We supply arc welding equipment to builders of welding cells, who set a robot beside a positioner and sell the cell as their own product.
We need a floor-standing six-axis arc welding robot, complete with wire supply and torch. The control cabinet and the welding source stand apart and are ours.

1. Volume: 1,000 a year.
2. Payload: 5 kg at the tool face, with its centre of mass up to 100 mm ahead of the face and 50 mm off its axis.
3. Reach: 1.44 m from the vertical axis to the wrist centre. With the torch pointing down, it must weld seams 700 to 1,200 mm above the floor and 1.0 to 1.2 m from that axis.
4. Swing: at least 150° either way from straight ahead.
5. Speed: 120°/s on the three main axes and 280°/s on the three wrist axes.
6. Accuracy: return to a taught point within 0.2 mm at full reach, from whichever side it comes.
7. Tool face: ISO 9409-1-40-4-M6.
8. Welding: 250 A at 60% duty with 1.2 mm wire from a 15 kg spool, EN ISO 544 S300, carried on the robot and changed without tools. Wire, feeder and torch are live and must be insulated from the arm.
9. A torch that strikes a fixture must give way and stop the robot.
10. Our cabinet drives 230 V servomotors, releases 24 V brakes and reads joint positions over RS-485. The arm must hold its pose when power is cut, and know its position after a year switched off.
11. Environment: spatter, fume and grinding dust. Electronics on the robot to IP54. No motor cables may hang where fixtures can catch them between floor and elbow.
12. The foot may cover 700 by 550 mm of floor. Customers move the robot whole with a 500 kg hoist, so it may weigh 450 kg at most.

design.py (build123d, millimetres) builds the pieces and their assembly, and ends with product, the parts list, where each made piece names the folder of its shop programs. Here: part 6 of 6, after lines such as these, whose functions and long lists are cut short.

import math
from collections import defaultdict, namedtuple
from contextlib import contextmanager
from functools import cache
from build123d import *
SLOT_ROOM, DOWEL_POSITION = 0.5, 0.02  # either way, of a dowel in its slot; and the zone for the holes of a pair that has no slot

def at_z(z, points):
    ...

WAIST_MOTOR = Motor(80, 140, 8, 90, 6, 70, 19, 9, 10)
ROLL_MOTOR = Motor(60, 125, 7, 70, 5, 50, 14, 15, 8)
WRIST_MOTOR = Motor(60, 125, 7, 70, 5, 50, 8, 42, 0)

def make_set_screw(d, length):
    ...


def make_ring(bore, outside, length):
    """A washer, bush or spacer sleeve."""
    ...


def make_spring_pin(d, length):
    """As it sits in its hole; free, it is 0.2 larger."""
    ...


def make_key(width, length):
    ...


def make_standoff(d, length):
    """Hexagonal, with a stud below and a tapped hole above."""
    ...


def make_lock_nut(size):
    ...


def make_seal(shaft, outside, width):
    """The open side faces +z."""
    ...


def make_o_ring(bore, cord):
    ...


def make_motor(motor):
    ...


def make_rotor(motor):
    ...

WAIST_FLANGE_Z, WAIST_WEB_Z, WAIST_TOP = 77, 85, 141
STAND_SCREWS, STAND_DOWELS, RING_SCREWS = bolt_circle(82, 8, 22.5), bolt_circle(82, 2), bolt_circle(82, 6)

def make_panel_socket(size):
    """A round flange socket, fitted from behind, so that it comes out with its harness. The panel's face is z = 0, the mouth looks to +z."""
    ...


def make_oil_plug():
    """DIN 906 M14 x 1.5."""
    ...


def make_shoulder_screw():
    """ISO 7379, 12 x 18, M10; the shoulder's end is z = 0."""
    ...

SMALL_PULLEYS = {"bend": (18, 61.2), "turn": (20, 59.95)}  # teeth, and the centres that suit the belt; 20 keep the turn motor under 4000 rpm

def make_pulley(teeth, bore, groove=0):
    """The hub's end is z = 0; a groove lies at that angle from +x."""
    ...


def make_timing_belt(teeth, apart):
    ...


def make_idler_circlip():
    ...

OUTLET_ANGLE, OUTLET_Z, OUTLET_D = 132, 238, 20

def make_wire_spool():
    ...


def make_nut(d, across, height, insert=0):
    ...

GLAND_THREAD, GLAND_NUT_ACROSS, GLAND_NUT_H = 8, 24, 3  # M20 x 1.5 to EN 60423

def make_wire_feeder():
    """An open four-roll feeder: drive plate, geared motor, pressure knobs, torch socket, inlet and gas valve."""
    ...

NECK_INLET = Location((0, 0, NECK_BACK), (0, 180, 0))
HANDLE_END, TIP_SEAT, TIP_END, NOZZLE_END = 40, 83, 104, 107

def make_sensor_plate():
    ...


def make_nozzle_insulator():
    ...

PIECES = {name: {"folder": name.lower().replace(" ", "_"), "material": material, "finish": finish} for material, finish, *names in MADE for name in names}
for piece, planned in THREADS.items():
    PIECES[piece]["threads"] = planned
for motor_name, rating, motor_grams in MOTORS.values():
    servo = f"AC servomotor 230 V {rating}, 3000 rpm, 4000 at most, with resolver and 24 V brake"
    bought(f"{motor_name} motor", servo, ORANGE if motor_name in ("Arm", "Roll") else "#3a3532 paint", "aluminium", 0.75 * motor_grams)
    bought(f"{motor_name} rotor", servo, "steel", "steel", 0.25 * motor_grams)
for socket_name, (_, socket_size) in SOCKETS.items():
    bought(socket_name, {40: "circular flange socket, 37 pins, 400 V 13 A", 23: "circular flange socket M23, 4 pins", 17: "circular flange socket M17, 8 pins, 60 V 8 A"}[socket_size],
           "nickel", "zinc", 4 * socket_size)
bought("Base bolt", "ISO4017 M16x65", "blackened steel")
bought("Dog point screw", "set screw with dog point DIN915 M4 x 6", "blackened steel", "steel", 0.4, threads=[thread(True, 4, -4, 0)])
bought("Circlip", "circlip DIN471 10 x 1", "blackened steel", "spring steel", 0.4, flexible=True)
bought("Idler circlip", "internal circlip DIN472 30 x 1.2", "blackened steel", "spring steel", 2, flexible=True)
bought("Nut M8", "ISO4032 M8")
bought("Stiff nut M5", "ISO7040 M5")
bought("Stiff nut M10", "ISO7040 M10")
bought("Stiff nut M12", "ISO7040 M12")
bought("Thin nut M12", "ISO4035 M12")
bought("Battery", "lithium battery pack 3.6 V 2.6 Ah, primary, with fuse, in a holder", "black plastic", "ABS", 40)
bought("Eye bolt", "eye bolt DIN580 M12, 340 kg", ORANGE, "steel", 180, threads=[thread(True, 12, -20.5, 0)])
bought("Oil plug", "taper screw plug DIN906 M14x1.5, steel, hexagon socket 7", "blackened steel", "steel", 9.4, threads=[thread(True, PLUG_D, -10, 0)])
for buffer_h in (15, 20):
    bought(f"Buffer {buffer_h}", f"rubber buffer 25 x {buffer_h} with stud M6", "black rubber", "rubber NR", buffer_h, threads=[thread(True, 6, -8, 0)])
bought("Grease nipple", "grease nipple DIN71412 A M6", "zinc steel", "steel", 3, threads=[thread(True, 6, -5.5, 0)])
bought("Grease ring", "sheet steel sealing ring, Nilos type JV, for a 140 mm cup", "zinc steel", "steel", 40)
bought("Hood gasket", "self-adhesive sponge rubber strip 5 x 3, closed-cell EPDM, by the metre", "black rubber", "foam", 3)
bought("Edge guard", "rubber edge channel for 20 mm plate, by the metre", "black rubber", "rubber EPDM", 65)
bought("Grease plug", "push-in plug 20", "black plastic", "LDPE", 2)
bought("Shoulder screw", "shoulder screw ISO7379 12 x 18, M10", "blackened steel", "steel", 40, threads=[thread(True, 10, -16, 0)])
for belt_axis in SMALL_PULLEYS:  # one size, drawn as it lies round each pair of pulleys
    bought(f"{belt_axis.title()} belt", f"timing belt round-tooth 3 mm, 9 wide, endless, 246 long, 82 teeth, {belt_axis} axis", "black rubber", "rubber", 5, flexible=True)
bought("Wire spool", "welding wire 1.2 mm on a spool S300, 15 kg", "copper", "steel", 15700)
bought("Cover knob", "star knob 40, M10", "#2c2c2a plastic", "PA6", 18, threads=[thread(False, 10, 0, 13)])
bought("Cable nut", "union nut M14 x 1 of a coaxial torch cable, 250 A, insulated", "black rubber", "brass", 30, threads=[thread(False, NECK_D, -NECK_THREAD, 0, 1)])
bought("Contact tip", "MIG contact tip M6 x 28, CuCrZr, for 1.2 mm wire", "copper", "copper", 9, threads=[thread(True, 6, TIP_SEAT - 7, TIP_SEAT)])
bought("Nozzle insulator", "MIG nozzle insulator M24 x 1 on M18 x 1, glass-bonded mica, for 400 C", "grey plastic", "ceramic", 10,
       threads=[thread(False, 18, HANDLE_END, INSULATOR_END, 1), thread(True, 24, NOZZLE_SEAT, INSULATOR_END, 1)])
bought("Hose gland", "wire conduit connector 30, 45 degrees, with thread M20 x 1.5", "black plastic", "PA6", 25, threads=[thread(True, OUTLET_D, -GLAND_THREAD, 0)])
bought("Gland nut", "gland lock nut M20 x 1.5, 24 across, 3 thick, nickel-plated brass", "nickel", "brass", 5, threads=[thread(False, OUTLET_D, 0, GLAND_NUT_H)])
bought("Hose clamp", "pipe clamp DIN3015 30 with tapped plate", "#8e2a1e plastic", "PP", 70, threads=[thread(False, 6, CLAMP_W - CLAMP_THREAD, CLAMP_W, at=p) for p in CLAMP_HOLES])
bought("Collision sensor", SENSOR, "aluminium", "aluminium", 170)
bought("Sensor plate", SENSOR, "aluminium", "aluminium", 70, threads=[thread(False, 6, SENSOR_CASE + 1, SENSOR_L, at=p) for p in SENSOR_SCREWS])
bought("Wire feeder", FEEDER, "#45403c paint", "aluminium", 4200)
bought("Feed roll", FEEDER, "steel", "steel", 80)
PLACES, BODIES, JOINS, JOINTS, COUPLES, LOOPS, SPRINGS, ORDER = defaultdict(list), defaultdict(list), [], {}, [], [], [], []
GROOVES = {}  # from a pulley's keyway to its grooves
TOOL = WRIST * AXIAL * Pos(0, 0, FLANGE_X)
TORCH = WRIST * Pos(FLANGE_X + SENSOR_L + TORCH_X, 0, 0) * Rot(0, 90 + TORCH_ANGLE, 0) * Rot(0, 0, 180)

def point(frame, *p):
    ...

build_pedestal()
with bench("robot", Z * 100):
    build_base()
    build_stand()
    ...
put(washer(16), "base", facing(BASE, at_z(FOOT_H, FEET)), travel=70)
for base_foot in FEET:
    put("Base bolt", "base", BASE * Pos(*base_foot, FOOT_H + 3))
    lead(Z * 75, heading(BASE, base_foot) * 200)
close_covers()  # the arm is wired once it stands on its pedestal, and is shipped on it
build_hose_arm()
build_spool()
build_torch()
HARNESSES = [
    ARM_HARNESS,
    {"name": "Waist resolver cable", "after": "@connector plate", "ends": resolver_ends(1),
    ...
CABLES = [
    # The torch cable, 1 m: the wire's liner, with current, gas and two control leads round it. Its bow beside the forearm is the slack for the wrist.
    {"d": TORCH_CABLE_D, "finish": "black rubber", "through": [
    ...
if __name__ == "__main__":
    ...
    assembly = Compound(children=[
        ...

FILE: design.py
        *[at * make_nut(OUTLET_D, GLAND_NUT_ACROSS, GLAND_NUT_H) for at in PLACES["Gland nut"]],  # Gland nut
        *[at * make_idler_circlip() for at in PLACES["Idler circlip"]],  # Idler circlip
        *[at * make_key(3, 10) for at in PLACES["Key 3x10"]],  # Key 3x10
        *[at * make_key(3, 36) for at in PLACES["Key 3x36"]],  # Key 3x36
        *[at * make_key(6, 14) for at in PLACES["Key 6x14"]],  # Key 6x14
        *[at * make_key(6, 16) for at in PLACES["Key 6x16"]],  # Key 6x16
        *[at * make_ring(10.5, 30, 2.5) for at in PLACES["Large washer M10"]],  # Large washer M10
        *[at * make_ring(4.3, 12, 1) for at in PLACES["Large washer M4"]],  # Large washer M4
        *[at * make_ring(6.4, 18, 1.6) for at in PLACES["Large washer M6"]],  # Large washer M6
        *[at * make_lock_nut("KM11") for at in PLACES["Lock nut KM11"]],  # Lock nut KM11
        *[at * make_lock_nut("KM5") for at in PLACES["Lock nut KM5"]],  # Lock nut KM5
        *[at * make_ring(10, 14, 10) for at in PLACES["Needle bearing 10x14x10"]],  # Needle bearing 10x14x10
        *[at * make_nozzle_insulator() for at in PLACES["Nozzle insulator"]],  # Nozzle insulator
        *[at * make_nut(8, 13, 6.8) for at in PLACES["Nut M8"]],  # Nut M8
        *[at * make_o_ring(12, 2) for at in PLACES["O ring 12x2"]],  # O ring 12x2
        *[at * make_o_ring(52, 2) for at in PLACES["O ring 52x2"]],  # O ring 52x2
        *[at * make_o_ring(72, 2) for at in PLACES["O ring 72x2"]],  # O ring 72x2
        *[at * make_o_ring(97, 2) for at in PLACES["O ring 97x2"]],  # O ring 97x2
        *[at * make_oil_plug() for at in PLACES["Oil plug"]],  # Oil plug
        *[at * make_panel_socket(40) for at in PLACES["Power socket"]],  # Power socket
        *[at * make_pulley(18, 8, GROOVES[8]) for at in PLACES["Pulley 18x8"]],  # Pulley 18x8
        *[at * make_pulley(20, 8, GROOVES[8]) for at in PLACES["Pulley 20x8"]],  # Pulley 20x8
        *[at * make_pulley(60, 10, GROOVES[10]) for at in PLACES["Pulley 60x10"]],  # Pulley 60x10
        *[at * make_pulley(60, 20, GROOVES[20]) for at in PLACES["Pulley 60x20"]],  # Pulley 60x20
        *[at * make_motor(ROLL_MOTOR) for at in PLACES["Roll motor"]],  # Roll motor
        *[at * make_rotor(ROLL_MOTOR) for at in PLACES["Roll rotor"]],  # Roll rotor
        *[at * make_seal(120, 140, 7.5) for at in PLACES["Seal 120x140x7.5"]],  # Seal 120x140x7.5
        *[at * make_seal(25, 35, 4) for at in PLACES["Seal 25x35x4"]],  # Seal 25x35x4
        *[at * make_seal(30, 42, 7) for at in PLACES["Seal 30x42x7"]],  # Seal 30x42x7
        *[at * make_seal(80, 100, 7) for at in PLACES["Seal 80x100x7"]],  # Seal 80x100x7
        *[at * make_seal(90, 110, 12) for at in PLACES["Seal 90x110x12"]],  # Seal 90x110x12
        *[at * make_sensor_plate() for at in PLACES["Sensor plate"]],  # Sensor plate
        *[at * make_set_screw(4, 10) for at in PLACES["Set screw M4x10"]],  # Set screw M4x10
        *[at * make_set_screw(4, 4) for at in PLACES["Set screw M4x4"]],  # Set screw M4x4
        *[at * make_set_screw(6, 10) for at in PLACES["Set screw M6x10"]],  # Set screw M6x10
        *[at * make_set_screw(6, 5) for at in PLACES["Set screw M6x5"]],  # Set screw M6x5
        *[at * make_ring(102, 110, 0.5) for at in PLACES["Shim ring 102x110x0.5"]],  # Shim ring 102x110x0.5
        *[at * make_ring(10, 16, 0.5) for at in PLACES["Shim ring 10x16x0.5"]],  # Shim ring 10x16x0.5
        *[at * make_ring(10, 30, 1) for at in PLACES["Shim ring 10x30x1"]],  # Shim ring 10x30x1
        *[at * make_ring(17, 24, 1) for at in PLACES["Shim ring 17x24x1"]],  # Shim ring 17x24x1
        *[at * make_ring(20, 26, 0.5) for at in PLACES["Shim ring 20x26x0.5"]],  # Shim ring 20x26x0.5
        *[at * make_ring(20, 26, 1) for at in PLACES["Shim ring 20x26x1"]],  # Shim ring 20x26x1
        *[at * make_ring(25, 28, 0.5) for at in PLACES["Shim ring 25x28x0.5"]],  # Shim ring 25x28x0.5
        *[at * make_ring(30, 33, 0.5) for at in PLACES["Shim ring 30x33x0.5"]],  # Shim ring 30x33x0.5
        *[at * make_ring(60, 66, 0.5) for at in PLACES["Shim ring 60x66x0.5"]],  # Shim ring 60x66x0.5
        *[at * make_ring(6, 18, 2) for at in PLACES["Shim ring 6x18x2"]],  # Shim ring 6x18x2
        *[at * make_ring(90, 99, 0.5) for at in PLACES["Shim ring 90x99x0.5"]],  # Shim ring 90x99x0.5
        *[at * make_shoulder_screw() for at in PLACES["Shoulder screw"]],  # Shoulder screw
        *[at * make_panel_socket(23) for at in PLACES["Signal socket"]],  # Signal socket
        *[at * make_ring(17, 20, 2) for at in PLACES["Spacer sleeve 17x20x2"]],  # Spacer sleeve 17x20x2
        *[at * make_ring(17, 22, 16) for at in PLACES["Spacer sleeve 17x22x16"]],  # Spacer sleeve 17x22x16
        *[at * make_ring(17, 22, 2) for at in PLACES["Spacer sleeve 17x22x2"]],  # Spacer sleeve 17x22x2
        *[at * make_ring(17, 22, 33) for at in PLACES["Spacer sleeve 17x22x33"]],  # Spacer sleeve 17x22x33
        *[at * make_ring(6.4, 12, 2) for at in PLACES["Spacer sleeve 6.4x12x2"]],  # Spacer sleeve 6.4x12x2
        *[at * make_spring_pin(3, 14) for at in PLACES["Spring pin 3x14"]],  # Spring pin 3x14
        *[at * make_spring_pin(3, 16) for at in PLACES["Spring pin 3x16"]],  # Spring pin 3x16
        *[at * make_spring_pin(8, 20) for at in PLACES["Spring pin 8x20"]],  # Spring pin 8x20
        *[at * make_standoff(3, 10) for at in PLACES["Standoff M3x10"]],  # Standoff M3x10
        *[at * make_standoff(5, 140) for at in PLACES["Standoff M5x140"]],  # Standoff M5x140
        *[at * make_standoff(6, 20) for at in PLACES["Standoff M6x20"]],  # Standoff M6x20
        *[at * make_standoff(6, 45) for at in PLACES["Standoff M6x45"]],  # Standoff M6x45
        *[at * make_nut(10, 16, 8.4, 3) for at in PLACES["Stiff nut M10"]],  # Stiff nut M10
        *[at * make_nut(12, 18, 10.8, 3.6) for at in PLACES["Stiff nut M12"]],  # Stiff nut M12
        *[at * make_nut(5, 8, 4.7, 1.5) for at in PLACES["Stiff nut M5"]],  # Stiff nut M5
        *[at * make_nut(12, 18, 6) for at in PLACES["Thin nut M12"]],  # Thin nut M12
        *[at * make_ring(10, 18, 2) for at in PLACES["Thrust washer 10x18x2"]],  # Thrust washer 10x18x2
        *[at * make_ring(10, 28, 2) for at in PLACES["Thrust washer 10x28x2"]],  # Thrust washer 10x28x2
        *[at * make_timing_belt(*SMALL_PULLEYS["bend"]) for at in PLACES["Bend belt"]],  # Bend belt
        *[at * make_timing_belt(*SMALL_PULLEYS["turn"]) for at in PLACES["Turn belt"]],  # Turn belt
        *[at * make_motor(WAIST_MOTOR) for at in PLACES["Waist motor"]],  # Waist motor
        *[at * make_rotor(WAIST_MOTOR) for at in PLACES["Waist rotor"]],  # Waist rotor
        *[at * make_ring(10.5, 20, 2) for at in PLACES["Washer M10"]],  # Washer M10
        *[at * make_ring(13, 24, 2.5) for at in PLACES["Washer M12"]],  # Washer M12
        *[at * make_ring(17, 30, 3) for at in PLACES["Washer M16"]],  # Washer M16
        *[at * make_ring(4.3, 9, 0.8) for at in PLACES["Washer M4"]],  # Washer M4
        *[at * make_ring(5.3, 10, 1) for at in PLACES["Washer M5"]],  # Washer M5
        *[at * make_wire_feeder() for at in PLACES["Wire feeder"]],  # Wire feeder
        *[at * make_wire_spool() for at in PLACES["Wire spool"]],  # Wire spool
        *[at * make_ring(12, 14, 15) for at in PLACES["Wrapped bush 12x14x15"]],  # Wrapped bush 12x14x15
        *[at * make_motor(WRIST_MOTOR) for at in PLACES["Wrist motor"]],  # Wrist motor
        *[at * make_rotor(WRIST_MOTOR) for at in PLACES["Wrist rotor"]],  # Wrist rotor
    ])

    def drive(joint, motor, rotor, rated, peak, speed, **more):
        return {"joint": joint, "by": [motor, rotor], "rated": rated, "peak": peak, "speed": speed, "brake": True, **more}

    def dowelled(*holes):
        """Two dowel holes without a slot: they are reamed in one set-up, and held to their places."""
        return {"features": [{"at": at, "position": DOWEL_POSITION} for at in holes]}

    product = {
        "name": "Six-axis arc welding robot, 5 kg, 1.44 m",
        "yearly": 1000,
        "pieces": PIECES,
        "bodies": BODIES,
        "joins": JOINS,
        "joints": list(JOINTS.values()),
        "loops": LOOPS,
        "couples": COUPLES,
        "springs": SPRINGS,
        # Ratios 155, 100, 100, 52, 50 and 45; the controller holds the peaks to what the teeth bear.
        # Leaning right forward, the springs take 260 of the shoulder's 440 N m; full speed in 0.3 s asks 200 more for that time.
        "drives": [drive("waist", "Waist motor-1", "Waist rotor-1", 340, 800, 120),
                   drive("shoulder", "Arm motor-1", "Arm rotor-1", 340, 900, 120),
                   drive("elbow", "Arm motor-2", "Arm rotor-2", 340, 500, 120),
                   drive("roll", "Roll motor-1", "Roll rotor-1", 30, 50, 280),
                   drive("bend", "Wrist motor-1", "Wrist rotor-1", 24, 30, 280, **{"with": "roll"}),
                   drive("turn", "Wrist motor-2", "Wrist rotor-2", 12, 15, 280, **{"with": "bend"})],
        "tools": [{"on": "Tool flange-1", "at": point(TOOL), "payload_kg": 5}],
        "tolerances": {"Waist shaft": dowelled(*at_z(WAIST_TOP - 4, STAND_DOWELS)), "Stand": dowelled(*at_z(WAIST_TOP + 4, STAND_DOWELS)),
                       "together": [["Stand", "Left gear case"], ["Waist shaft", "Waist wheel"]]},
        "harnesses": HARNESSES,
        "cables": CABLES,
        "order": ORDER,
        "show": [{"move": {"waist": -10, "shoulder": 58, "elbow": 50, "roll": -25, "bend": -10, "turn": 30}, "seconds": 1.5},
                 {"move": {"waist": 45, "shoulder": 66, "elbow": 44, "roll": 25, "bend": 0, "turn": -30}, "seconds": 2.5, "steady": True},
                 {"move": {"waist": 70, "shoulder": 40, "elbow": 30, "roll": 130, "bend": -70, "turn": -120}, "seconds": 1.2},
                 {"move": {"waist": 0, "shoulder": 0, "elbow": 0, "roll": 0, "bend": 0, "turn": 0}, "seconds": 1.5}],
        "stands": False,
        "mounted": ["Foot plate-1"],
        # 225 kg of arm; the pedestal's 120 kg and the 30 kg of spool, feeder and torch are an estimate.
        "spec": {"grams": 375000, "mates": [["Tool flange-1", "PCD 40"]],
                 "flows": [{"of": "argon", "bar": 0.2, "in": point(TORCH * NECK_INLET, 0, 0, -3), "out": point(TORCH, 6, 0, NOZZLE_END - 2), "bore": 1.5}]},
    }
